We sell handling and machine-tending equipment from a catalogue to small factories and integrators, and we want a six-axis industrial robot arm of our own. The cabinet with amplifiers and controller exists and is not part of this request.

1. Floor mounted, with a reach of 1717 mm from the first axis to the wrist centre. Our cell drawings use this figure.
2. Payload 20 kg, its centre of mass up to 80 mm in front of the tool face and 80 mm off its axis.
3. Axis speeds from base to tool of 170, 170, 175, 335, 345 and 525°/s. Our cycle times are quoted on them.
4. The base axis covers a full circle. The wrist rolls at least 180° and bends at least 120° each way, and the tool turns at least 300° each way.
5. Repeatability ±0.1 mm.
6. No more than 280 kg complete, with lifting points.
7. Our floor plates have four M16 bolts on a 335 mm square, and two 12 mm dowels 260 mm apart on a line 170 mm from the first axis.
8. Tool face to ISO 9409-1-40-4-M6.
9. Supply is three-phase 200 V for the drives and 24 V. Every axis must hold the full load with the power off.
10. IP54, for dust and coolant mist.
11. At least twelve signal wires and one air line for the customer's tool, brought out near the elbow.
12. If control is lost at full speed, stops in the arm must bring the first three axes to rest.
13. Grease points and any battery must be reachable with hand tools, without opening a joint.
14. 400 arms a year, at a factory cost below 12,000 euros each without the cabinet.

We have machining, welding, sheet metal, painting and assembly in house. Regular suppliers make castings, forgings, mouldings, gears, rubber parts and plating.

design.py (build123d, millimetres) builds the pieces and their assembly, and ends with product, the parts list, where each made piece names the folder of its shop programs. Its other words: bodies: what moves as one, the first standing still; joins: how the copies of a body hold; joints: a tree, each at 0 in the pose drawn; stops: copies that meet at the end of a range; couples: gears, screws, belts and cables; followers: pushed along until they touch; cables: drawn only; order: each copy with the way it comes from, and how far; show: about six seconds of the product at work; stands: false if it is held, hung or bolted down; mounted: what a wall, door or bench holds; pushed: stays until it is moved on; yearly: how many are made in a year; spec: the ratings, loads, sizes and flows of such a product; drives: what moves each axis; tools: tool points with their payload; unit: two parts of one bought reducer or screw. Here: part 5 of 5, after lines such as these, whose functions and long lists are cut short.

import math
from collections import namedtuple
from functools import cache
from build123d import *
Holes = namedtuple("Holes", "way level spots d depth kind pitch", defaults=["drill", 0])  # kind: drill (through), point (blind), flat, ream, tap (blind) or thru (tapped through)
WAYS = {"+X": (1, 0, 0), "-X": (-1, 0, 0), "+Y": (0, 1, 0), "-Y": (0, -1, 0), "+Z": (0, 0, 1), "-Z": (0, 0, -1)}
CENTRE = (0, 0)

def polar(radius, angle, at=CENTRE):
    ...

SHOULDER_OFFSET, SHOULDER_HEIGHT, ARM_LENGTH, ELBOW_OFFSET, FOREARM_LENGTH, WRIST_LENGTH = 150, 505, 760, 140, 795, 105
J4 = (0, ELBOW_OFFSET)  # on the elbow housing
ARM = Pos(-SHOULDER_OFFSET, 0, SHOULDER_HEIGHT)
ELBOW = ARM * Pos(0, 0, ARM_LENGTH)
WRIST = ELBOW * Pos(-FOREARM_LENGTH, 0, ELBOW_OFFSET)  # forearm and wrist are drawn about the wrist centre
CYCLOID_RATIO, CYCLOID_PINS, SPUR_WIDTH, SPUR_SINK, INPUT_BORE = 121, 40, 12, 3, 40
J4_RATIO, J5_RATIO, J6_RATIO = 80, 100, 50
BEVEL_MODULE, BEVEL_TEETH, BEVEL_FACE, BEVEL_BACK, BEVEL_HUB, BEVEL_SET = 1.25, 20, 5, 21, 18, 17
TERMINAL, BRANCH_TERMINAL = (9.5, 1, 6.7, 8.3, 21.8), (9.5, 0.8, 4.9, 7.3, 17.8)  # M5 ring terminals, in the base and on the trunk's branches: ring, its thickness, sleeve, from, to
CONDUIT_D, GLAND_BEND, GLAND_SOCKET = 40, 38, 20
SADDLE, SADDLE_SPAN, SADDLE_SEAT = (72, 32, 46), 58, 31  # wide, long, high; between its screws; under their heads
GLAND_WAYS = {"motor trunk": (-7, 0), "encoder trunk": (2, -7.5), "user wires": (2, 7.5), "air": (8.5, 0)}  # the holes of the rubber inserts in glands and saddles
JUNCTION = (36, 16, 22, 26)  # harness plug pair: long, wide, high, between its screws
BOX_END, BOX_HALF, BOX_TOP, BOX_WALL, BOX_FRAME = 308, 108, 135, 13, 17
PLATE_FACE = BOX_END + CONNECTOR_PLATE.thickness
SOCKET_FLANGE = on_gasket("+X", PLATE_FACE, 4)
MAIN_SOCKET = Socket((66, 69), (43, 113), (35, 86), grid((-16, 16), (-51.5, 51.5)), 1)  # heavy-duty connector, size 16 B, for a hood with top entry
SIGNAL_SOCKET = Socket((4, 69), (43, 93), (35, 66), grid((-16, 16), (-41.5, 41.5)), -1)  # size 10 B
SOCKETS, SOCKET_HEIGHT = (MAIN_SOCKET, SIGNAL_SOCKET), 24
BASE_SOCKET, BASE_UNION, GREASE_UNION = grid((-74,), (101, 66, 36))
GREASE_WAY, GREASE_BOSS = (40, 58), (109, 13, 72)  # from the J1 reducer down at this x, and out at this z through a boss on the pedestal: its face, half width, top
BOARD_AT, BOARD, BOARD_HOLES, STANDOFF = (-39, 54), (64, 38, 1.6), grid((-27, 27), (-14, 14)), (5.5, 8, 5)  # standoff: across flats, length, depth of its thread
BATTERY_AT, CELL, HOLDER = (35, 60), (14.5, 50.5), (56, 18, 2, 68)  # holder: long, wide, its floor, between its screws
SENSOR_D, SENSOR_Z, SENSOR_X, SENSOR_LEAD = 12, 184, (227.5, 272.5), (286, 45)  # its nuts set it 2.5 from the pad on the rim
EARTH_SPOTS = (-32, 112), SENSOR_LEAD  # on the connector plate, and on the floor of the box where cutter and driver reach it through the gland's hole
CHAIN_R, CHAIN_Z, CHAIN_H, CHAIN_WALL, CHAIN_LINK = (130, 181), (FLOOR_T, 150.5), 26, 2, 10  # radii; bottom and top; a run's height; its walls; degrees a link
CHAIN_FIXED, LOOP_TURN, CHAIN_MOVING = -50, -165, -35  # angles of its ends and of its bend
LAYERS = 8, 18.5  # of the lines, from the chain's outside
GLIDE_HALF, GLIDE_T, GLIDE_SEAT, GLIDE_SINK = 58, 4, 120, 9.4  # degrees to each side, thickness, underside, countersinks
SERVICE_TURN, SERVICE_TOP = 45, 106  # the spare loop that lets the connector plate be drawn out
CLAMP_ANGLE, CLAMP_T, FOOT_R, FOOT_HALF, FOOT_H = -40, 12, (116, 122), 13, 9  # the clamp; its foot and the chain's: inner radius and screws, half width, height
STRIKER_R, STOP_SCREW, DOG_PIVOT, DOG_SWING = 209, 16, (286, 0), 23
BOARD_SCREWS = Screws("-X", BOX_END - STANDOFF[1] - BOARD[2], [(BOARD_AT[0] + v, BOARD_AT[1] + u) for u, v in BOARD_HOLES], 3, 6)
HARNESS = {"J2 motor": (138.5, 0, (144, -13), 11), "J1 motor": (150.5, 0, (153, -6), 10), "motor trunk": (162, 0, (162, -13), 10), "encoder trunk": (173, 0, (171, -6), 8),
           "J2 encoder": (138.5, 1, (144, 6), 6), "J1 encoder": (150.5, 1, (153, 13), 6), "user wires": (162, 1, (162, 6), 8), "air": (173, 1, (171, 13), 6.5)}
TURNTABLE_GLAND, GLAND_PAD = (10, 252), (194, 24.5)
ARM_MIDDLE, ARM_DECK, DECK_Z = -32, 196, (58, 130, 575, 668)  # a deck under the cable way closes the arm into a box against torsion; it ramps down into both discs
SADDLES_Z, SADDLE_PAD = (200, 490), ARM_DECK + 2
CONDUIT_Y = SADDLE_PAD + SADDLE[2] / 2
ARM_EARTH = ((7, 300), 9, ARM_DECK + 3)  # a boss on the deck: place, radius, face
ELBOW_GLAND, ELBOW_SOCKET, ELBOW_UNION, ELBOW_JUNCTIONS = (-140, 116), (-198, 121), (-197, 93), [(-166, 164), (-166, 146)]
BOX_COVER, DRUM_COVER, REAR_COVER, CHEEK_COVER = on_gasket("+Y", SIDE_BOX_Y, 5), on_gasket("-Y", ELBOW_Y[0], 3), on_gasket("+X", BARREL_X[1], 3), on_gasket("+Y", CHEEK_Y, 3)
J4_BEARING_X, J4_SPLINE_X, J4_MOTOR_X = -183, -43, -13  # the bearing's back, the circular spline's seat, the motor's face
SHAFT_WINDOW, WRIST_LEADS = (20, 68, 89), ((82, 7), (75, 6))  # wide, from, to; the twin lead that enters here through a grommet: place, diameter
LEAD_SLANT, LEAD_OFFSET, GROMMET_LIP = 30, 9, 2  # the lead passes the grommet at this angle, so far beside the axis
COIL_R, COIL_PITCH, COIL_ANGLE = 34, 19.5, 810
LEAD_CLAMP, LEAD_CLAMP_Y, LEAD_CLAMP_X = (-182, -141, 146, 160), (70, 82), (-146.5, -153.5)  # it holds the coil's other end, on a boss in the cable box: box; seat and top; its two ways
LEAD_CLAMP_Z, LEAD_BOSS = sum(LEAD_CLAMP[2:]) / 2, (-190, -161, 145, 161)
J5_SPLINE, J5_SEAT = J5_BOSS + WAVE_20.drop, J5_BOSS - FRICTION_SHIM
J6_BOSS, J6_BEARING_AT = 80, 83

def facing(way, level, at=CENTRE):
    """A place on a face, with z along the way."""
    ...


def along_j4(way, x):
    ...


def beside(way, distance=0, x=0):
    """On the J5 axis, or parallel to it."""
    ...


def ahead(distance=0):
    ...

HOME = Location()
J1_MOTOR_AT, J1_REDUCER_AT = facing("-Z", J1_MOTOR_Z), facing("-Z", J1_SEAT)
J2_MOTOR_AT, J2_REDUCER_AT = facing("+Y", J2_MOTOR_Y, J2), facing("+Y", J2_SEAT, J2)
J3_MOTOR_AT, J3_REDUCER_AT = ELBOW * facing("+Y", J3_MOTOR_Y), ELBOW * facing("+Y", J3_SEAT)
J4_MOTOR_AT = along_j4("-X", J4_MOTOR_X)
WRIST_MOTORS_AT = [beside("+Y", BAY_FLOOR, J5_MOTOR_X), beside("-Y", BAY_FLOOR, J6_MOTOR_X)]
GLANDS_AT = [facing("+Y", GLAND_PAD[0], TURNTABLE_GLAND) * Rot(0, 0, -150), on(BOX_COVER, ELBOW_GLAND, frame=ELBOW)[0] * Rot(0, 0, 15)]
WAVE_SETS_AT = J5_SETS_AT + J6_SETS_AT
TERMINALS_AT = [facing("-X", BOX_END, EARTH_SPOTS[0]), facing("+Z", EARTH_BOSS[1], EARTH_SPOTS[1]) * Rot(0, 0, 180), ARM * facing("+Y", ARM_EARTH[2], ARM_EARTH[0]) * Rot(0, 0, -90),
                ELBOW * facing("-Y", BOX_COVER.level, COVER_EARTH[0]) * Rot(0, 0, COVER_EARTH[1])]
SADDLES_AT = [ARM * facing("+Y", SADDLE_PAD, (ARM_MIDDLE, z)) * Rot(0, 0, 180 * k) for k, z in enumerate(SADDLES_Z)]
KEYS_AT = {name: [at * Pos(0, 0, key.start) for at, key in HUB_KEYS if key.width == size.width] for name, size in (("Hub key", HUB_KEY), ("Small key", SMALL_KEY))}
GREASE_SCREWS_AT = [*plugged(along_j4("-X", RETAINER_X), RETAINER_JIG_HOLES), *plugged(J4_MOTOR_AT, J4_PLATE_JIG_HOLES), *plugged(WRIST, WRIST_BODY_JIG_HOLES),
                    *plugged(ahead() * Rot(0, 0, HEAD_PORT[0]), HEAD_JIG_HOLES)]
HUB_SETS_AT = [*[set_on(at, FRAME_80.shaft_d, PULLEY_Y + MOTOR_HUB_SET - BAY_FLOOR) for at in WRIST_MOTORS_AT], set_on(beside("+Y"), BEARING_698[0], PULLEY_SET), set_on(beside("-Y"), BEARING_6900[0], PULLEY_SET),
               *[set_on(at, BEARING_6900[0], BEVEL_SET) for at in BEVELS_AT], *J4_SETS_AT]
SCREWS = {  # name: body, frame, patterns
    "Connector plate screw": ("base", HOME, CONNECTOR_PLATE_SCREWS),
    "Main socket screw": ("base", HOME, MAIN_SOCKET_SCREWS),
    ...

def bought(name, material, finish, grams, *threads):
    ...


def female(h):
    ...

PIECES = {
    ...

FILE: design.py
    "Lock nut": bought("lock nut M12x1", "brass", "nickel", 4, female(Holes("+Z", 4, [CENTRE], SENSOR_D, 4, "thru", 1)))}


def copies(*names):
    """Copy names: "Piece" is all copies of a screw, or the only copy; "Piece-2,3" names some."""
    out = []
    for name in names:
        piece, _, numbers = name.rpartition("-") if name[-1].isdigit() and "-" in name else (name, "", "")
        count = sum(len(s.spots) for s in SCREWS[piece][2:]) if piece in SCREWS else 1
        out += [f"{piece}-{k}" for k in (numbers.split(",") if numbers else range(1, count + 1))]
    return out


def case_of(prefix, k=1):
    return [f"{prefix} {part}-{k}" for part in ("stator", "brake", "encoder")]


BODIES = {
    "base": ["Base", "Connector gasket", "Connector plate", "Main socket", "Main socket gasket", "Signal socket", "Signal socket gasket", "User socket-1", "Air union-1", "Standoff-1,2,3,4,5,6", "Battery board", "Battery holder", "Encoder battery",
             "Earth terminal-1,2", "Sensor hood", "End zone sensor", "Lock nut-1,2", "Sensor lead gland", "Harness clamp", "Rim seal", "J1 reducer carrier", "J1 carrier O-ring", "J1 grease fitting", "J1 grease outlet", "Grease plug-1",
             "Earth washer-1,2", "Chain lower run", "Chain shelf", "Dog pivot", "Diamond pin-1"],
    "J1 stop dog": ["J1 stop dog"],
    "turntable": ["Turntable", "Rim ring", "Turntable side plate", "Harness grommet", "Lifting eye-1,2", "J1 motor plate", "J1 plate O-ring", *case_of("J1"), "J1 reducer case", "J1 case O-ring", "J2 motor adapter", "Adapter O-ring", *case_of("J2"),
                  "J2 reducer case", "J2 case O-ring", "Motor O-ring-1,2", "Conduit gland-1", "Grease plug-2,3,4,5,11", "Chain upper run", "Sealing washer-1,2", "Dowel-1"],
    "lower arm": ["Lower arm", "Arm cable cover", "Conduit saddle-1,2", "Stop pad-1,2", "J2 reducer carrier", "J2 carrier O-ring", "J3 reducer carrier", "J3 carrier O-ring", "Branch earth terminal-1", "Grease plug-6,7",
                  "Earth washer-3", "J3 rear buffer", "Diamond pin-2,3"],
    "elbow": ["Elbow housing", "Elbow drum cover", "Elbow rear cover", "Elbow side cover", "Cable box cover", "Lead elbow", "Conduit gland-2", "User socket-2", "Air union-2", "Harness plug pair-1,2", *case_of("J3"),
              "J3 reducer case", "J3 case O-ring", *case_of("J4"), "J4 motor plate", "J4 gear case", "J4 circular spline", "J4 bearing outer ring", "J4 tail bearing outer ring", "J4 tail seal",
              "J4 bearing retainer", "Retainer O-ring", "J4 seal-1,2", "Motor O-ring-3", "Elbow drum gasket", "Elbow rear gasket", "Elbow side gasket", "Cable box gasket", "Gland nut", "Lock nut-3", "Grease plug-8,9,10",
              "J3 front buffer", "Grease screw-1,2,3", "Earth washer-4", "Branch earth terminal-2", "Lead clamp"],
    "forearm": ["Forearm", "Side cover-1,2", "J4 shaft", "J4 flexspline", "J4 bearing inner ring", "J4 tail bearing inner ring", "Harness plug pair-3", *case_of("Wrist motor"), *case_of("Wrist motor", 2),
                "Wrist motor plate-1,2", "J5 belt", "J6 belt", "J5 gear carrier", "J5 bearing cap", "J5 circular spline", "J5 cap bearing outer ring", "J5 bearing inner ring", "J5 idle bearing inner ring",
                "J6 input housing", "Pivot shim", "J6 shaft bearing outer ring-1,2", "Side cover gasket-1,2", "J4 seal sleeve", "J4 friction shim", "J4 cup washer", "Lead grommet", "Lead spool", "Dowel-2"],
    "wrist": ["Wrist body", "Wrist head", "J5 flexspline", "J5 cup clamp", "J5 pilot bearing outer ring", "J5 bearing outer ring", "J5 idle bearing outer ring", "J5 seal", "J5 idle seal", "J6 bearing cartridge",
              "J6 shaft bearing outer ring-3,4", "J6 circular spline", "J6 bearing sleeve", "J6 bearing outer ring", "J6 seal", "Head O-ring", "J5 friction shim", "J5 wave washer", "Grease screw-4,5,6,7,8"],
    "flange": ["Tool flange", "J6 flexspline", "J6 clamp disc", "Flange shim", "J6 cup washer", "J6 bearing inner ring"],
    **{f"J{k} rotor": [f"J{k} rotor", f"J{k} input gear", f"Motor key-{k}"] for k in (1, 2, 3)},
    "J4 rotor": ["J4 rotor", "J4 key", "J4 wave generator", "Hub set screw-7,8"],
    "J5 rotor": ["Wrist motor rotor-1", "Motor pulley-1", "Wrist motor key-1", "Hub set screw-1"], "J6 rotor": ["Wrist motor rotor-2", "Motor pulley-2", "Wrist motor key-2", "Hub set screw-2"],
    "J5 input": ["J5 input shaft", "J5 wave generator", "J5 pulley", "J5 cap bearing inner ring", "J5 pilot bearing inner ring", "J5 key", "Small key-1", "Wave generator set screw-1,2", "Hub set screw-3"],
    "J6 cross": ["J6 cross shaft", "J6 pulley", "Mitre gear-1", "J6 shaft bearing inner ring-1,2", "Gear shim-1", "Hub key-1,2", "Hub set screw-4,5"],
    "J6 input": ["J6 input shaft", "Mitre gear-2", "J6 wave generator", "J6 shaft bearing inner ring-3,4", "Gear shim-2", "Hub key-3", "Small key-2", "Wave generator set screw-3,4", "Hub set screw-6"]}

PRESSED = [  # seals, and the inner rings on the fast shafts; the crossed roller bearings slide in, and screws clamp their rings
    ("J4 seal sleeve", "Forearm"), ("J4 tail seal", "J4 gear case"), ("J4 seal-1", "J4 bearing retainer"), ("J4 seal-2", "Elbow housing"), ("J5 seal", "Wrist body"), ("J5 idle seal", "Wrist body"),
    ("J5 pilot bearing inner ring", "J5 input shaft"), ("J6 shaft bearing inner ring-1,2", "J6 cross shaft"), ("J6 shaft bearing inner ring-3,4", "J6 input shaft"), ("J6 seal", "Wrist head"),
    ("Harness grommet", "Turntable"), ("Lead grommet", "J4 shaft")]
BONDED = [("J4 tail bearing outer ring", "J4 gear case"), ("J5 bearing outer ring", "Wrist body"), ("J5 idle bearing outer ring", "Wrist body"), ("J5 cap bearing outer ring", "J5 bearing cap"), ("Rim seal", "Base"),
          ("Diamond pin-1", "Base"), ("Diamond pin-2,3", "Lower arm")]


def hinge(name, parent, child, place, axis, limits=None):
    return {"name": name, "type": "hinge", "on": parent, "moves": child, "at": list(place.position), "axis": list(WAYS[axis]), **({"range": limits} if limits else {})}


def put(way, travel, *names):
    step = {"put": [c for name in names for c in ([name] if name[0] == "@" else copies(name))]}
    return {**step, "from": list(WAYS.get(way, way)), "travel": travel} if way else step


def first(*names):
    return put(None, 0, *names)


def drive_in(name, pattern=None, travel=0):
    """The step for screws: along their axes."""
    patterns = SCREWS[name][2:]
    s, names = patterns[pattern or 0], copies(name)
    way = tuple((SCREWS[name][1] * facing(s.way, 0)).z_axis.direction)
    return put(way, travel or s.length + 5, *(names if pattern is None else names[pattern * len(s.spots):(pattern + 1) * len(s.spots)]))


def set_in(name, places, *numbers):
    return [put(tuple(places[k - 1].z_axis.direction), 16, f"{name}-{k}") for k in numbers]


def key_in(name, k):
    return put(tuple(KEYS_AT[name][k - 1].x_axis.direction), 6, f"{name}-{k}")


def fit_bearing(way, travel, prefix, k=1):
    return put(way, travel, f"{prefix} inner ring-{k}", f"{prefix} outer ring-{k}")


def group(name, *steps):
    return {"group": name, "steps": list(steps)}


def geared_motor(k, way):
    return [first(*case_of(f"J{k}"), f"J{k} rotor"), put("+X", 12, f"Motor key-{k}"), put(way, 40, f"J{k} input gear"), put(way, 110, f"J{k} gear screw"), put(way, 125, f"Motor O-ring-{k}")]


def reducer(k, way, back):
    return group(f"J{k} reducer", first(f"J{k} reducer case", f"J{k} reducer carrier"), put(back, 25, f"J{k} case O-ring"), put(way, 8, f"J{k} carrier O-ring"))


def wrist_motor(k, way):
    return group(f"wrist motor {k}", first(*case_of("Wrist motor", k), f"Wrist motor rotor-{k}"), put(way, 35, f"Wrist motor plate-{k}"), drive_in("Wrist motor screw", k - 1),
                 put("+X", 6, f"Wrist motor key-{k}"), put(way, 30, f"Motor pulley-{k}"), *set_in("Hub set screw", HUB_SETS_AT, k))


ORDER = [
    group("J1 plate", first("J1 motor plate"), put("+Z", 10, "J1 plate O-ring")),
    group("J1 drive", *geared_motor(1, "-Z"), put("-Z", 110, "@J1 plate"), drive_in("J1 motor screw"), put("+Z", 15, "Grease plug-2", "Dowel-1")), reducer(1, "-Z", "+Z"),
    group("base", first("Base"), put("+X", 20, "J1 grease fitting"), put("+Z", 10, "Earth washer-2"), put("+Z", 10, "Earth terminal-2"), drive_in("Base earth screw", 1),
          put("+Z", 15, "Sensor lead gland", "Rim seal", "Diamond pin-1"), put("+Z", 150, "Harness clamp"), put("+Z", 150, "Chain lower run", "Chain upper run"), drive_in("Harness clamp screw"),
          {**put("+Z", 60, "Chain shelf"), "turn": {"at": [0, 0, GLIDE_SEAT], "axis": [0, 0, 1], "angle": 34}}, drive_in("Chain shelf screw"),  # swung in under the upper run
          put("+Z", 35, "J1 stop dog"), put("+Z", 55, "Dog pivot"), drive_in("Dog stop screw")),
    group("pedestal", first("Turntable"), put("+Z", 15, "Harness grommet"), put("-Z", 20, "Rim ring"), drive_in("Rim screw"), drive_in("Striker screw"), put("-Z", 260, "@J1 drive"), put("-Z", 100, "@J1 reducer"),
          drive_in("J1 case screw"), put("-Z", 110, "@base"), drive_in("J1 carrier screw"), put("+Z", 10, "Sealing washer-1,2"), drive_in("Chain screw")),
    first("@pedestal"), put("-X", 15, "Grease plug-1"), put("+Z", 30, "Grease plug-4,5,11", "Lifting eye-1,2"), put("+Y", 20, "Conduit gland-1"),
    group("connector plate", first("Connector plate"), put("-X", 15, "Standoff-1,2,3,4,5,6"), put("-X", 15, "Battery board", "Battery holder", "Earth washer-1"), put("-X", 15, "Earth terminal-1"), drive_in("Board screw"), drive_in("Holder screw"),
          drive_in("Base earth screw", 0), put("-X", 20, "Encoder battery"), put("+X", 5, "Main socket gasket", "Signal socket gasket"),
          put("+X", 22, "Main socket", "Signal socket", "User socket-1", "Air union-1", "J1 grease outlet"), drive_in("Main socket screw")),
    put("+X", 10, "Connector gasket"), put("+X", 100, "@connector plate"), drive_in("Connector plate screw"),

    group("hood", first("Sensor hood"), put("-Z", 30, "Lock nut-2"), put("-X", 50, "End zone sensor"), put("-X", 28, "Lock nut-1")), put("+Z", 90, "@hood"), drive_in("Hood screw"),
    reducer(2, "+Y", "-Y"), put("+Y", 60, "@J2 reducer"), drive_in("J2 case screw"),
    group("J2 drive", *geared_motor(2, "+Y"), put("+Y", 135, "J2 motor adapter"), drive_in("J2 motor screw"), put("-Y", 15, "Grease plug-3"), put("+Y", 15, "Adapter O-ring")),
    put("-Y", 140, "@J2 drive"), drive_in("Adapter screw", travel=250),
    put("-Y", 10, "Turntable side plate"), drive_in("Side plate screw"),
    group("arm", first("Lower arm"), put("-X", 16, "Stop pad-1"), put("+X", 16, "Stop pad-2", "J3 rear buffer"), drive_in("Stop pad screw", 0), drive_in("Stop pad screw", 1), put("-Y", 12, "Diamond pin-2,3"),
          put("+Y", 55, "Earth washer-3"), put("+Y", 55, "Branch earth terminal-1"), drive_in("Arm earth screw")),
    put("+Y", 70, "@arm"), drive_in("J2 carrier screw"),
    # wrist
    group("J6 shaft", first("J6 input shaft"), fit_bearing("-X", 20, "J6 shaft bearing", 4), key_in("Small key", 2), put("-X", 20, "J6 wave generator"), *set_in("Wave generator set screw", WAVE_SETS_AT, 3, 4)),
    group("J6 cartridge", first("J6 bearing cartridge"), put("-X", 50, "@J6 shaft"), fit_bearing("+X", 20, "J6 shaft bearing", 3), put("+X", 16, "Gear shim-2"), key_in("Hub key", 3),
          put("+X", 16, "Mitre gear-2"), *set_in("Hub set screw", HUB_SETS_AT, 6)),
    group("head", first("Wrist head"), fit_bearing("+X", 42, "J6 bearing"), put("-X", 8, "J6 seal"), put("-X", 30, "Tool flange"), put("+X", 36, "Flange shim"), put("+X", 36, "J6 clamp disc"),
          put("+X", 30, "J6 flexspline"), put("+X", 30, "J6 cup washer"), drive_in("J6 cup screw"), put("+X", 35, "J6 bearing sleeve"), put("+X", 12, "J6 circular spline"), drive_in("J6 spline screw"), put("+X", 10, "Head O-ring"),
          *set_in("Grease screw", GREASE_SCREWS_AT, 8)),
    group("wrist", first("Wrist body"), fit_bearing("+Y", 20, "J5 bearing"), put("+Y", 8, "J5 seal"), fit_bearing("-Y", 18, "J5 idle bearing"), put("-Y", 8, "J5 idle seal"), put("-X", 52, "@J6 cartridge"),
          drive_in("Cartridge screw"), put("-X", 20, "@head"), drive_in("Head screw"), put("+Z", 10, "Grease screw-4,5"), put("-Z", 10, "Grease screw-6,7")),
    # forearm
    group("J5 clamp", first("J5 cup clamp"), put("+Y", 8, "J5 wave washer")), group("J5 cap", first("J5 bearing cap"), fit_bearing("-Y", 15, "J5 cap bearing"), drive_in("J5 grease screw")),
    group("J5 shaft", first("J5 input shaft"), fit_bearing("-Y", 8, "J5 pilot bearing"), put("+X", 6, "J5 key"), put("+Y", 36, "J5 wave generator"), *set_in("Wave generator set screw", WAVE_SETS_AT, 1, 2)),
    group("J6 cross shaft", first("J6 cross shaft"), fit_bearing("+Y", 20, "J6 shaft bearing"), put("+Y", 16, "Gear shim-1"), key_in("Hub key", 2), put("+Y", 16, "Mitre gear-1"), *set_in("Hub set screw", HUB_SETS_AT, 5)),
    group("J6 cross drive", first("J6 input housing"), put("+Y", 35, "Pivot shim"), put("+Y", 60, "@J6 cross shaft"), fit_bearing("-Y", 22, "J6 shaft bearing", 2), key_in("Hub key", 1), put("-Y", 18, "J6 pulley"),
          *set_in("Hub set screw", HUB_SETS_AT, 4)),
    wrist_motor(1, "+Y"), wrist_motor(2, "-Y"),
    group("forearm", first("Forearm"), put("+X", 20, "J4 seal sleeve", "Dowel-2"), put("-Y", 105, "Harness plug pair-3"), drive_in("Forearm plug screw"), put("-X", 110, "@wrist"),
          put("+Y", 45, "J5 friction shim"), put("+Y", 45, "J5 flexspline"), put("+Y", 48, "@J5 clamp"),
          drive_in("J5 cup screw"), put("+Y", 42, "J5 gear carrier"), drive_in("Pivot screw", 0), put("+Y", 22, "J5 circular spline"), put("+Y", 35, "@J5 shaft"), put("+Y", 30, "@J5 cap"),
          drive_in("J5 spline screw"), key_in("Small key", 1), put("+Y", 18, "J5 pulley"), *set_in("Hub set screw", HUB_SETS_AT, 3), put("-Y", 58, "@J6 cross drive"), drive_in("Pivot screw", 1),
          put("+Y", 120, "@wrist motor 1"), drive_in("Motor plate screw", 0), put("-Y", 120, "@wrist motor 2"), drive_in("Motor plate screw", 1),
          # With the motor's plate slid in, a belt is laid round the driven pulley and slid onto the open end of the other; the plate is then drawn back by its hook hole and tightened
          {"put": copies("J5 belt", "J6 belt"), "in_place": "wound"},
          *[step for k, way in enumerate(("+Y", "-Y")) for step in (put(way, 25, f"Side cover gasket-{k + 1}"), put(way, 25, f"Side cover-{k + 1}"), drive_in("Side cover screw", k))]),
    # elbow
    group("J3 drive", *geared_motor(3, "+Y")), reducer(3, "+Y", "-Y"),
    group("J4 shaft", first("J4 shaft"), fit_bearing("-X", 16, "J4 bearing")),
    group("J4 retainer", first("J4 bearing retainer"), put("-X", 10, "J4 seal-1"), put("-Z", 10, "Grease screw-1")),
    group("J4 gear case", first("J4 gear case"), fit_bearing("-X", 22, "J4 tail bearing"), put("-X", 10, "J4 tail seal")),
    group("J4 drive", first(*case_of("J4"), "J4 rotor"), put("-X", 35, "J4 motor plate"), drive_in("J4 motor screw"), put("+Y", 6, "J4 key"), put("-X", 20, "J4 wave generator"),
          *set_in("Hub set screw", HUB_SETS_AT, 7, 8), put("+Y", 10, "Grease screw-2,3")),
    group("elbow", first("Elbow housing"), put("-Z", 14, "J3 front buffer"), put("-X", 35, "J4 seal-2"), put("-X", 145, "@J4 shaft"), put("-X", 8, "Retainer O-ring"), put("-X", 20, "@J4 retainer"), drive_in("Retainer screw"), put("-X", 25, "@forearm"), drive_in("J4 shaft screw"),
          put("+X", 280, "Lead spool"), {"put": copies("Lead grommet"), "path": [[0, 0, -12], [240, 0, 0]]}, put("+Y", 85, "Lead clamp"), drive_in("Lead clamp screw"),
          put("+X", 210, "@J4 gear case"), put("+X", 185, "J4 friction shim"), put("+X", 185, "J4 flexspline"), put("+X", 185, "J4 cup washer"), drive_in("J4 cup screw"),
          put("+X", 165, "J4 circular spline"), drive_in("J4 spline screw"), put("+X", 165, "@J4 drive"),
          drive_in("Gear case screw", travel=190), put("-Y", 220, "@J3 drive"), drive_in("J3 motor screw"), put("-Y", 140, "Grease plug-10"), put("+Y", 80, "@J3 reducer"), drive_in("J3 case screw")),
    put("-Y", 80, "@elbow"), drive_in("J3 carrier screw"), put("+Y", 15, "Grease plug-6,7"), put("+Z", 15, "Grease plug-8,9"),
    # Covers. The harness comes ready made: it is laid in the chain before the base closes, and clamps, grommets and glands, which are all split, are shut round it
    put("+Y", 70, "Conduit saddle-1,2"), drive_in("Saddle screw"), put("+Y", 10, "Arm cable cover"), drive_in("Arm cover screw"),
    group("cable box cover", first("Cable box cover"), put("-Y", 10, "Harness plug pair-1,2"), drive_in("Elbow plug screw"), put("+Y", 22, "Conduit gland-2", "User socket-2", "Air union-2"), put("-Y", 10, "Gland nut"),
          put("-Y", 25, "Earth washer-4"), put("-Y", 25, "Branch earth terminal-2"), drive_in("Cover earth screw")),
    # The gland is swivelled aside while the screw under it is driven
    put("+Y", 6, "Cable box gasket"), put("+Y", 30, "@cable box cover"), put("+Y", 17, "Cable box screw-1,2,3,5,6"), {"put": copies("Cable box screw-4"), "path": [[0, 14, 0], [0, 0, -40]]},
    put("+Y", 6, "Elbow side gasket"), put("+Y", 6, "Elbow side cover"), drive_in("Elbow side screw"),
    put("+X", 10, "Elbow rear gasket"), put("+X", 10, "Elbow rear cover"), drive_in("Rear cover screw"),
    group("drum cover", first("Elbow drum cover"), put("-Y", 12, "Lead elbow"), put("+Y", 8, "Lock nut-3")), put("-Y", 50, "Elbow drum gasket"), put("-Y", 55, "@drum cover"), drive_in("Drum cover screw")]

def laid(body, frame, *corners, most=80):
    """Points and directions along corners that are rounded as widely as their legs allow."""
    spots = [(frame * Pos(*c)).position for c in corners]
    legs = [b - a for a, b in zip(spots, spots[1:])]
    ways = [leg.normalized() for leg in legs]
    turns = [0, *[math.tan(math.radians(a.get_angle(b)) / 2) for a, b in zip(ways, ways[1:])], 0]
    radii = [min(most, leg.length / (a + b + 1e-9)) for leg, a, b in zip(legs, turns, turns[1:])]
    points = [(spots[0], ways[0])]
    for k in range(1, len(legs)):
        a, b, reach = ways[k - 1], ways[k], min(radii[k - 1:k + 1]) * turns[k]
        middle = [(spots[k] + (b - a) * (reach / (2 + (a + b).length)), (a + b).normalized())] * (turns[k] > 0.5)
        points += [(spots[k] - a * reach, a), *middle, (spots[k] + b * reach, b)]
    points.append((spots[-1], ways[-1]))
    return [[body, list(p), list(way)] for k, (p, way) in enumerate(points) if k == len(points) - 1 or (points[k + 1][0] - p).length > 1.5]


def cable(d, *runs, finish="light grey rubber"):
    """Between two runs the cable hangs free."""
    return {"d": d, "finish": finish, "through": [p for run in runs for p in run]}


def round_at(body, radius, z, angles, sense):
    return [[body, [*polar(radius, a), z], [*polar(1, a + 90 * sense), 0]] for a in angles]


def u_turn(radius, angle, start, end, sense):
    """From one height to another on the drum's wall, bulging from angle in this sense."""
    points, r = [], (end - start) / 2
    for t in map(math.radians, (45, 90, 135)):
        out = sense * math.degrees(math.asin(abs(r) * math.sin(t) / radius))
        points.append(["base", [*polar(radius, angle + out), start + r - r * math.cos(t)], [*polar(math.cos(t) / math.cos(math.radians(out)), angle + out + 90 * sense), math.copysign(math.sin(t), r)]])
    return points


def in_drum(name, entry, onward):
    """From the connector plate round the spare loop, through clamp and chain, and up through the grommet."""
    radius, layer, spot, _ = HARNESS[name]
    spare, low, high = SERVICE_TOP - LAYERS[layer], CHAIN_Z[0] + LAYERS[layer], CHAIN_Z[1] - LAYERS[layer]
    feed = laid("base", HOME, *entry, (*polar(radius + 9, SERVICE_TURN - 25), spare), (*polar(radius, SERVICE_TURN), spare), most=45)
    lower = round_at("base", radius, low, [*range(SERVICE_TURN, CLAMP_ANGLE + 10, -20), CLAMP_ANGLE + 3, CLAMP_ANGLE - 3, *range(LOOP_TURN + 100, LOOP_TURN - 1, -20)], -1)
    upper = round_at("turntable", radius, high, range(LOOP_TURN, CHAIN_MOVING, 20), 1)
    return (feed, u_turn(radius, SERVICE_TURN, spare, low, 1), lower, u_turn(radius, LOOP_TURN, low, high, -1), upper,
            laid("turntable", HOME, (*polar(radius, CHAIN_MOVING), high), (*spot, high), *onward, most=33))


def in_gland(body, k, across, inward):
    """Round the bend of a conduit gland, from its thread to its mouth."""
    x, y = across
    far = GLAND_BEND + 6 - x
    corners = [(x, y, -10), (x, y, far), (GLAND_BEND + GLAND_SOCKET, y, far)]
    return laid(body, GLANDS_AT[k], *corners[::-1 if inward else 1], most=GLAND_BEND - x)


def in_conduit(x=0, y=0):
    """Where the elbow's conduit swings back toward the J3 axis."""
    return [["lower arm", list((ARM * Pos(ARM_MIDDLE + 26 + x, CONDUIT_Y + y, 645)).position), [*polar(1, 78)[:1], 0, *polar(1, 78)[1:]]]]


def up_the_arm(across, below, above):
    x, y = across
    channel = laid("lower arm", ARM, *[(ARM_MIDDLE + y, CONDUIT_Y - x, z + s * SADDLE[1] / 2) for z, s in zip(SADDLES_Z, (-1, 1))])
    return below, in_gland("turntable", 0, across, False), channel, in_conduit(y, -x), in_gland("elbow", 1, (x, -y), True), above


def into_gland(spot, across):
    x, _, z = (GLANDS_AT[0] * Pos(*across)).position
    return (*spot, z - 22), (spot[0] - 45, spot[0] - 55, z), (x, spot[0] - 50, z), (x, GLAND_PAD[0] - 14, z)


def in_box(across, *onward):
    x, _, z = (ELBOW.inverse() * GLANDS_AT[1] * Pos(across[0], -across[1])).position
    return laid("elbow", ELBOW, (x, BOX_COVER.level - 9, z), (x, onward[0][1], z), *onward)


def from_socket(socket, name):
    radius, layer, _, _ = HARNESS[name]
    y, z = socket.at[0] + (radius - sum(CHAIN_R) / 2) / 2, socket.at[1] + 20 - 25 * layer
    return (PINS_X, y, z), (BOX_END - 45, y, z), (radius + 55, y / 2, SERVICE_TOP - LAYERS[layer])


def branch(name, socket, rise, *onward):
    """From a socket on the connector plate to a plug on the turntable."""
    _, _, spot, d = HARNESS[name]
    return cable(d, *in_drum(name, from_socket(socket, name), [(*spot, rise), *onward]))


def trunk(name, entry, end, bend, plug, lift=0, **more):
    """From the connector plate to a plug at end in the elbow's cable box; entry: a socket, or corners; lift: of its last bend, over the buffer's boss."""
    (_, _, spot, d), across = HARNESS[name], GLAND_WAYS[name]
    *loop, last = in_drum(name, from_socket(entry, name) if entry in SOCKETS else entry, into_gland(spot, across))
    straight = [(end[0], plug - 12, end[1])] if lift else []
    return cable(d, *loop, *up_the_arm(across, last, in_box(across, (end[0], bend, end[1] + lift), *straight, (end[0], plug, end[1]))), **more)


def conduit(k):
    mouth = GLANDS_AT[k] * facing("+X", GLAND_BEND + 4, (0, GLAND_BEND + 6))
    end = laid("lower arm", SADDLES_AT[k], *[(0, SADDLE[1] / 2 - depth, SADDLE[2] / 2) for depth in (GLAND_SOCKET - 4, 0)])
    return cable(CONDUIT_D, end, in_conduit() * k, laid(("turntable", "elbow")[k], mouth, (0, 0, GLAND_SOCKET - 4), (0, 0, 0)), finish="black plastic")


def round_the_shaft(k, plug, inside, z):
    """From its plug through the clamp, two and a half turns round the spool, which wind to radius 28 and open to 45; then in through the shaft's grommet and along the neck."""
    (place, _), (x, _), knee = WRIST_LEADS[k], plug, 3 * WRIST_LEADS[0][1]
    slanted, far = along_j4("+X", J4_BEARING_X) * Rot(0, 0, -LEAD_SLANT), 2 * knee - 1

    def coil(body, angles):
        return [[body, list((ELBOW * Pos(J4_BEARING_X + place - COIL_PITCH * (COIL_ANGLE + 90 - a) / 360, *polar(COIL_R, a, J4))).position), [COIL_PITCH / (2 * math.pi * COIL_R) * (a > 90), *polar(1, a + 90)]] for a in angles]
    return (laid("elbow", ELBOW, (x, PLUG_Y, plug[1]), (x, PLUG_Y - 2, plug[1])), laid("elbow", ELBOW, *[(LEAD_CLAMP_X[k], y, LEAD_CLAMP_Z) for y in LEAD_CLAMP_Y[::-1]]),
            coil("elbow", range(90, 451, 45)), coil("forearm", range(495, COIL_ANGLE + 1, 45)),
            laid("forearm", slanted, (LEAD_OFFSET - 2 * knee, knee - far, place), (LEAD_OFFSET - 2 * knee, -far, place), (LEAD_OFFSET, -far, place), (LEAD_OFFSET, inside, place), (LEAD_OFFSET, inside, -120), most=knee),
            laid("forearm", WRIST, (470, 8, z), (440, 8, z), (403, 20, z)))


POWER_PLUG, SIGNAL_PLUG = ELBOW_JUNCTIONS
PLUG_Y, PINS_X, BOARD_X = BOX_COVER.level - JUNCTION[2], SOCKET_FLANGE.level - 12, BOARD_SCREWS.level - 6
LEAD_Y, EARTH = DRUM_COVER.level - DRUM_COVER.thickness, "green plastic"
# Supply. The amplifiers, the two mains contactors that the emergency stop opens, and the controller stand in a cabinet of their own.
#   motor rails     six amplifiers on 3 x 200 V; fused in the cabinet; peak J1 28 A, J2 45 A, J3 18 A, J4 to J6 8 A. Main socket: J1 and J3 on three 40 A contacts each,
#                   J2 on six, two to a phase; J4 to J6 on nine 10 A contacts
#   brake rail      24 V, 4.5 A, one relay output a brake, dropped by the emergency stop; six feeds and two returns on the main socket's other eight 10 A contacts
#   encoder rail    5 V, 1.2 A, and an RS-485 pair for each encoder; 24 contacts of the signal socket
#   backup rail     3.6 V, 0.3 mA, from the battery through the board's diodes and its 100 mA fuse to the signal socket, and a pair in each encoder line
#   sensor rail     24 V, 20 mA; the end zone sensor tells a controller input that J1 is within 6 degrees of either end; signal socket
#   earth           4 mm2 from the main socket to the connector plate and to the base, each with a screw of its own and a serrated washer on bare metal; a core in each motor line
#                   to the motor's frame, which is bolted to bare faces of turntable, elbow housing or forearm; branches of the motor trunk, 1.5 mm2, to like screws in the lower arm and on the cable box cover
# Lines. Each is a bundle of loose high-flex ETFE cores, at most 3.3 thick, in a braided sleeve that is potted where it passes a seal; the chain bends them to 15 core diameters.
#   J1, J2          a motor line each (4 x 2.5 and 4 x 4 mm2, brake 2 x 0.5) and an encoder line each, from the sockets to the motors' plugs
#   J3 to J6        one motor trunk (3 x 1, 9 x 0.5, earth 1.5, brakes 5 x 0.25 mm2) and one encoder trunk to the two plug pairs in the elbow's cable box;
#                   leads from there to the J3 and J4 motors and encoders, and through the J4 shaft to the plug pair in the forearm, which takes the leads of J5 and J6
#   across J4       the wrist's motor and encoder leads are one twin spiral cable in a polyurethane sheath, set to its coil, which keeps its turns 2 apart at least and stands clear of the barrel
#   user            16 wires and one air tube from the connector plate to the cable box
#   conduits        high-flex corrugated polyurethane, for a moving radius of 80, which the elbow's meets at the end of J3. Their glands swivel as J2 and J3 turn, but are drawn fixed
# Grease. J1 to J3 are flushed from the plug beside each motor to the outlet on the far side of the reducer. The J4 bearing is fed from the plug on the nose and empties under the retainer;
# the J4, J5 and J6 gears and the mitre gears each have two grease screws, an inlet and a vent.
CABLES = [
    branch("J1 motor", MAIN_SOCKET, 225, (125, -72, 270), (77, -92, 308), (77, -30, 308)), branch("J2 motor", MAIN_SOCKET, 230, (108, -70, 345), (-14, -88, 375), (-14, -88, 449)),
    branch("J1 encoder", SIGNAL_SOCKET, 235, (105, 0, 394), (48, 0, 394)), branch("J2 encoder", SIGNAL_SOCKET, 240, (118, -72, 358), (20, -95, 400), (5, -180, 505), (-42, -180, 505)),
    trunk("motor trunk", MAIN_SOCKET, (-178, POWER_PLUG[1]), 91, PLUG_Y), trunk("encoder trunk", SIGNAL_SOCKET, (-178, SIGNAL_PLUG[1]), 96, PLUG_Y),
    trunk("user wires", [(PLATE_FACE - 10, *BASE_SOCKET), (215, *BASE_SOCKET)], ELBOW_SOCKET, 100, BOX_COVER.level - 5),
    trunk("air", [(PLATE_FACE - 16, *BASE_UNION), (235, *BASE_UNION)], ELBOW_UNION, 90, BOX_COVER.level - 11, lift=18, finish="blue plastic"),
    conduit(0), conduit(1),
    cable(8, laid("elbow", ELBOW, (-168, PLUG_Y, 164), (-168, 96, 164), (-136, 84, 116), (-128, 54, 105.5), (-108, 22, 84), (-100, -26, 72), (30, -33, 76), (77, -33, 56), (77, -33, 22))),  # J3 motor
    cable(5, laid("elbow", ELBOW, (-168, PLUG_Y, 146), (-168, 104, 146), (-142, 82, 110), (-131, 54, 102), (-113, 22, 83), (-104, -17, 72), (-20, -17, 74), (45, -55, 72), (78, -68, 40), (78, -68, 12), (78, LEAD_Y + 8, 12))),  # J3 encoder
    cable(4, laid("elbow", ELBOW, (78, LEAD_Y - 12, -2), (78, LEAD_Y - 12, -18), (32, LEAD_Y - 12, -18))),
    cable(6, laid("elbow", ELBOW, (-160, PLUG_Y, 164), (-160, 98, 164), (-128, 84, 124), (-120, 58, 112), (-104, 24, 88), (-100, -2, 74), (0, 0, 72), (30, 0, 93), (57, 0, 93))),  # J4 motor
    cable(5, laid("elbow", ELBOW, (-160, PLUG_Y, 146), (-160, 106, 146), (-130, 84, 108), (-127, 56, 105), (-107, 20, 82), (-100, -8, 72), (0, -10, 72), (40, -14, 94), (66, -14, 95), (78, 0, 95), (87, 0, 95))),  # J4 encoder
    cable(WRIST_LEADS[0][1], *round_the_shaft(0, (-152, POWER_PLUG[1]), 6.5, 4)),  # wrist motors
    cable(WRIST_LEADS[1][1], *round_the_shaft(1, (-153, SIGNAL_PLUG[1]), -0.5, -4)),  # wrist encoders
    # The wrist motors' own leads are long enough to be plugged in with the motors outside the forearm
    cable(5, laid("forearm", WRIST, (378, 14, 4), (378, -22, 4), (412, -22, 22), (376, 10, 42), (250, 10, 42), (252, -22, 22), (252, -22, 0), (239, -22, 0))),  # J5 motor
    cable(4, laid("forearm", WRIST, (378, 14, -4), (378, -22, -4), (412, -22, -22), (376, 10, -42), (250, 10, -42), (238, -26, -30), (238, -45.5, 0), (226, -45.5, 0))),  # J5 encoder
    cable(5, laid("forearm", WRIST, (390, 14, 4), (390, -12, 4), (416, -12, 20), (390, -31, 30), (356, -28, 20), (356, 22, 0), (339, 22, 0))),  # J6 motor
    cable(4, laid("forearm", WRIST, (390, 14, -4), (390, -12, -4), (416, -12, -20), (390, -31, -30), (352, -28, -22), (352, 22, -20), (337, 32, -10), (338, 45.5, 0), (326, 45.5, 0))),  # J6 encoder
    # Leads and tube between plate and base have 100 to spare
    cable(4, laid("base", HOME, (SENSOR_X[1], 0, SENSOR_Z), (SENSOR_LEAD[0], 0, SENSOR_Z), (*SENSOR_LEAD, SENSOR_Z), (*SENSOR_LEAD, 92), (215, 50, 72), (215, 12, 48), (PINS_X, 12, 48))),  # end zone sensor
    cable(3, laid("base", HOME, (283.5, BATTERY_AT[0], 40), (274, BATTERY_AT[0], 40), (274, BOARD_AT[0], 42), (BOARD_X, BOARD_AT[0], 42))),  # battery
    cable(3, laid("base", HOME, (BOARD_X, BOARD_AT[0], 71), (276, BOARD_AT[0], 71), (276, -8, 76), (PINS_X, -8, 76))),  # backup rail
    cable(4, laid("base", HOME, (304, 49, 109), (304, 30, 109), (304, 10, EARTH_SPOTS[0][1]), (304, EARTH_SPOTS[0][0] + TERMINAL[4], EARTH_SPOTS[0][1])), finish=EARTH),  # earth of the connector plate
    cable(4, laid("base", HOME, (PINS_X, MAIN_SOCKET.at[0], 36), (205, 76, 36), (205, SENSOR_LEAD[1], 25), (SENSOR_LEAD[0] - TERMINAL[4], SENSOR_LEAD[1], 25)), finish=EARTH),  # earth of the base
    cable(3, laid("lower arm", ARM, (ARM_MIDDLE, 228, 420), (ARM_MIDDLE, 236, 395), (0, 230, 375), (7, 202, 345), (7, 202, ARM_EARTH[0][1] + BRANCH_TERMINAL[4])), finish=EARTH),  # earth of the lower arm
    cable(3, laid("elbow", TERMINALS_AT[3], (BRANCH_TERMINAL[4], 0, 3), (BRANCH_TERMINAL[4] + 13.5, 0, 3), (BRANCH_TERMINAL[4] + 13.5, 0, 20)),
          laid("elbow", ELBOW, (-186, 122, 110), (-181, 108, 116), (-181, 106, 159), (-181, PLUG_Y, 159)), finish=EARTH),  # earth of the cable box cover
    cable(6, laid("base", HOME, (GREASE_BOSS[0] + 13, 0, GREASE_WAY[1]), (190, 0, 58), (190, -70, 50), (228, -70, 42), (228, -28, 34), (266, -28, 34), (266, *GREASE_UNION), (PLATE_FACE - 16, *GREASE_UNION)), finish="white plastic")]  # J1 grease outlet


product = {
    "name": "Six-axis industrial robot arm, 1717 mm reach",
    "yearly": 400,
    "pieces": PIECES,
    "bodies": {body: copies(*names, *[name for name, entry in SCREWS.items() if entry[0] == body]) for body, names in BODIES.items()},
    # Flange sealant lies between the turned housings of J4 and J5 and under the reducers' carriers; it holds nothing and isn't listed
    "joins": [*[[a, *copies(seat), how] for pairs, how in ((PRESSED, "press"), (BONDED, "glue")) for some, seat in pairs for a in copies(some)], ["Encoder battery-1", "Battery holder-1", "clamp"]],
    # The J6 cross shaft runs in the forearm, on the J5 axis. Its angle is counted from the wrist, and the J6 motor also turns as J5 does
    "joints": [hinge("J1", "base", "turntable", J1_REDUCER_AT, "+Z", [-180, 180]), hinge("J2", "turntable", "lower arm", J2_REDUCER_AT, "-Y", [-110, 155]),
               hinge("J3", "lower arm", "elbow", J3_REDUCER_AT, "-Y", [-150, 80]), hinge("J4", "elbow", "forearm", along_j4("-X", J4_BEARING_X), "-X", [-200, 200]),
               hinge("J5", "forearm", "wrist", WRIST, "-Y", [-140, 140]), hinge("J6", "wrist", "flange", ahead(J6_BEARING_AT), "-X", [-360, 360]),
               hinge("J1 rotor", "turntable", "J1 rotor", J1_MOTOR_AT, "+Z"), hinge("J2 rotor", "turntable", "J2 rotor", J2_MOTOR_AT, "-Y"), hinge("J3 rotor", "elbow", "J3 rotor", J3_MOTOR_AT, "-Y"),
               hinge("J4 rotor", "elbow", "J4 rotor", J4_MOTOR_AT, "-X"), hinge("J5 input", "forearm", "J5 input", beside("+Y", J5_SPLINE), "-Y"), hinge("J5 rotor", "forearm", "J5 rotor", WRIST_MOTORS_AT[0], "-Y"),
               hinge("J6 input", "wrist", "J6 input", ahead(BEVEL_BACK), "-X"), hinge("J6 cross", "wrist", "J6 cross", beside("-Y", BEVEL_BACK), "-Y"), hinge("J6 rotor", "forearm", "J6 rotor", WRIST_MOTORS_AT[1], "-Y"),
               hinge("J1 stop", "base", "J1 stop dog", facing("+Z", BOX_TOP, DOG_PIVOT), "+Z", [-DOG_SWING, DOG_SWING])],
    "followers": [{"joint": "J1 stop", "between": ["J1 stop dog-1", "Striker screw-1"], "pushed": True}],
    "stops": [{"joint": "J1 stop", "at": s * DOG_SWING, "between": ["J1 stop dog-1", f"Dog stop screw-{k}"]} for k, s in ((1, 1), (2, -1))],
    "couples": [*[{"follows": f"J{k} rotor", "drive": f"J{k}", "ratio": sense * CYCLOID_RATIO, "between": copies(f"J{k} input gear", f"J{k} reducer carrier"), "unit": True} for k, sense in ((1, -1), (2, 1), (3, -1))],
                *[{"follows": shaft, "drive": joint, "ratio": -ratio, "between": copies(f"{joint} wave generator", f"{joint} flexspline"), "unit": True}
                  for joint, shaft, ratio in (("J4", "J4 rotor", J4_RATIO), ("J5", "J5 input", J5_RATIO), ("J6", "J6 input", J6_RATIO))],
                {"follows": "J5 rotor", "drive": "J5 input", "between": ["Motor pulley-1", "J5 pulley-1"], "belt": "J5 belt-1"},
                {"follows": "J6 cross", "drive": "J6 input", "ratio": -1, "between": ["Mitre gear-1", "Mitre gear-2"]},
                {"follows": "J6 rotor", "drive": "J6 cross", "between": ["Motor pulley-2", "J6 pulley-1"], "belt": "J6 belt-1"}],
    # Rated: the lesser of the reducer's rating and motor torque x ratio x efficiency (0.8 cycloidal, 0.7 strain wave); peak: likewise, with three times the motor's torque.
    # At full speed the motors of J1 to J6 run at 3430, 3430, 3530, 4470, 5750 and 4375 rpm; the mitre gears at 5.7 m/s.
    "drives": [{"joint": joint, "by": [f"{motor} stator-{k}", f"{motor} rotor-{k}"], "rated": rated, "peak": peak, "speed": speed, "brake": True, **more} for joint, motor, k, rated, peak, speed, more in (
        ("J1", "J1", 1, 695, 2090, 170, {}), ("J2", "J2", 1, 1078, 2695, 170, {}), ("J3", "J3", 1, 412, 1029, 175, {}), ("J4", "J4", 1, 63, 137, 335, {}),
        ("J5", "Wrist motor", 1, 52, 107, 345, {}), ("J6", "Wrist motor", 2, 21, 44, 525, {"with": "J5"}))],
    "tools": [{"on": "Tool flange-1", "at": list(ahead(WRIST_LENGTH).position), "payload_kg": 20}],
    "cables": CABLES,
    "order": ORDER,
    "stands": False,
    "mounted": ["Base-1"],
    "show": [{"move": {"J1": -50, "J2": 40, "J3": -20, "J5": 70}, "seconds": 1.4}, {"move": {"J2": 55, "J3": -25, "J5": 60, "J6": 180}, "seconds": 0.7}, {"move": {"J2": 5, "J3": -15, "J5": 30}, "seconds": 0.8},
             {"move": {"J1": 130, "J2": 35, "J3": 0, "J4": 110, "J5": -75, "J6": -180}, "seconds": 1.8}, {"move": {"J1": 0, "J2": 0, "J3": 0, "J4": 0, "J5": 0, "J6": 0}, "seconds": 1.4}],
    "spec": {"grams": 280000, "volts": 200, "ip": 54, "mates": [["Base-1", "holes 335"], ["Tool flange-1", "PCD 40"]]},
}
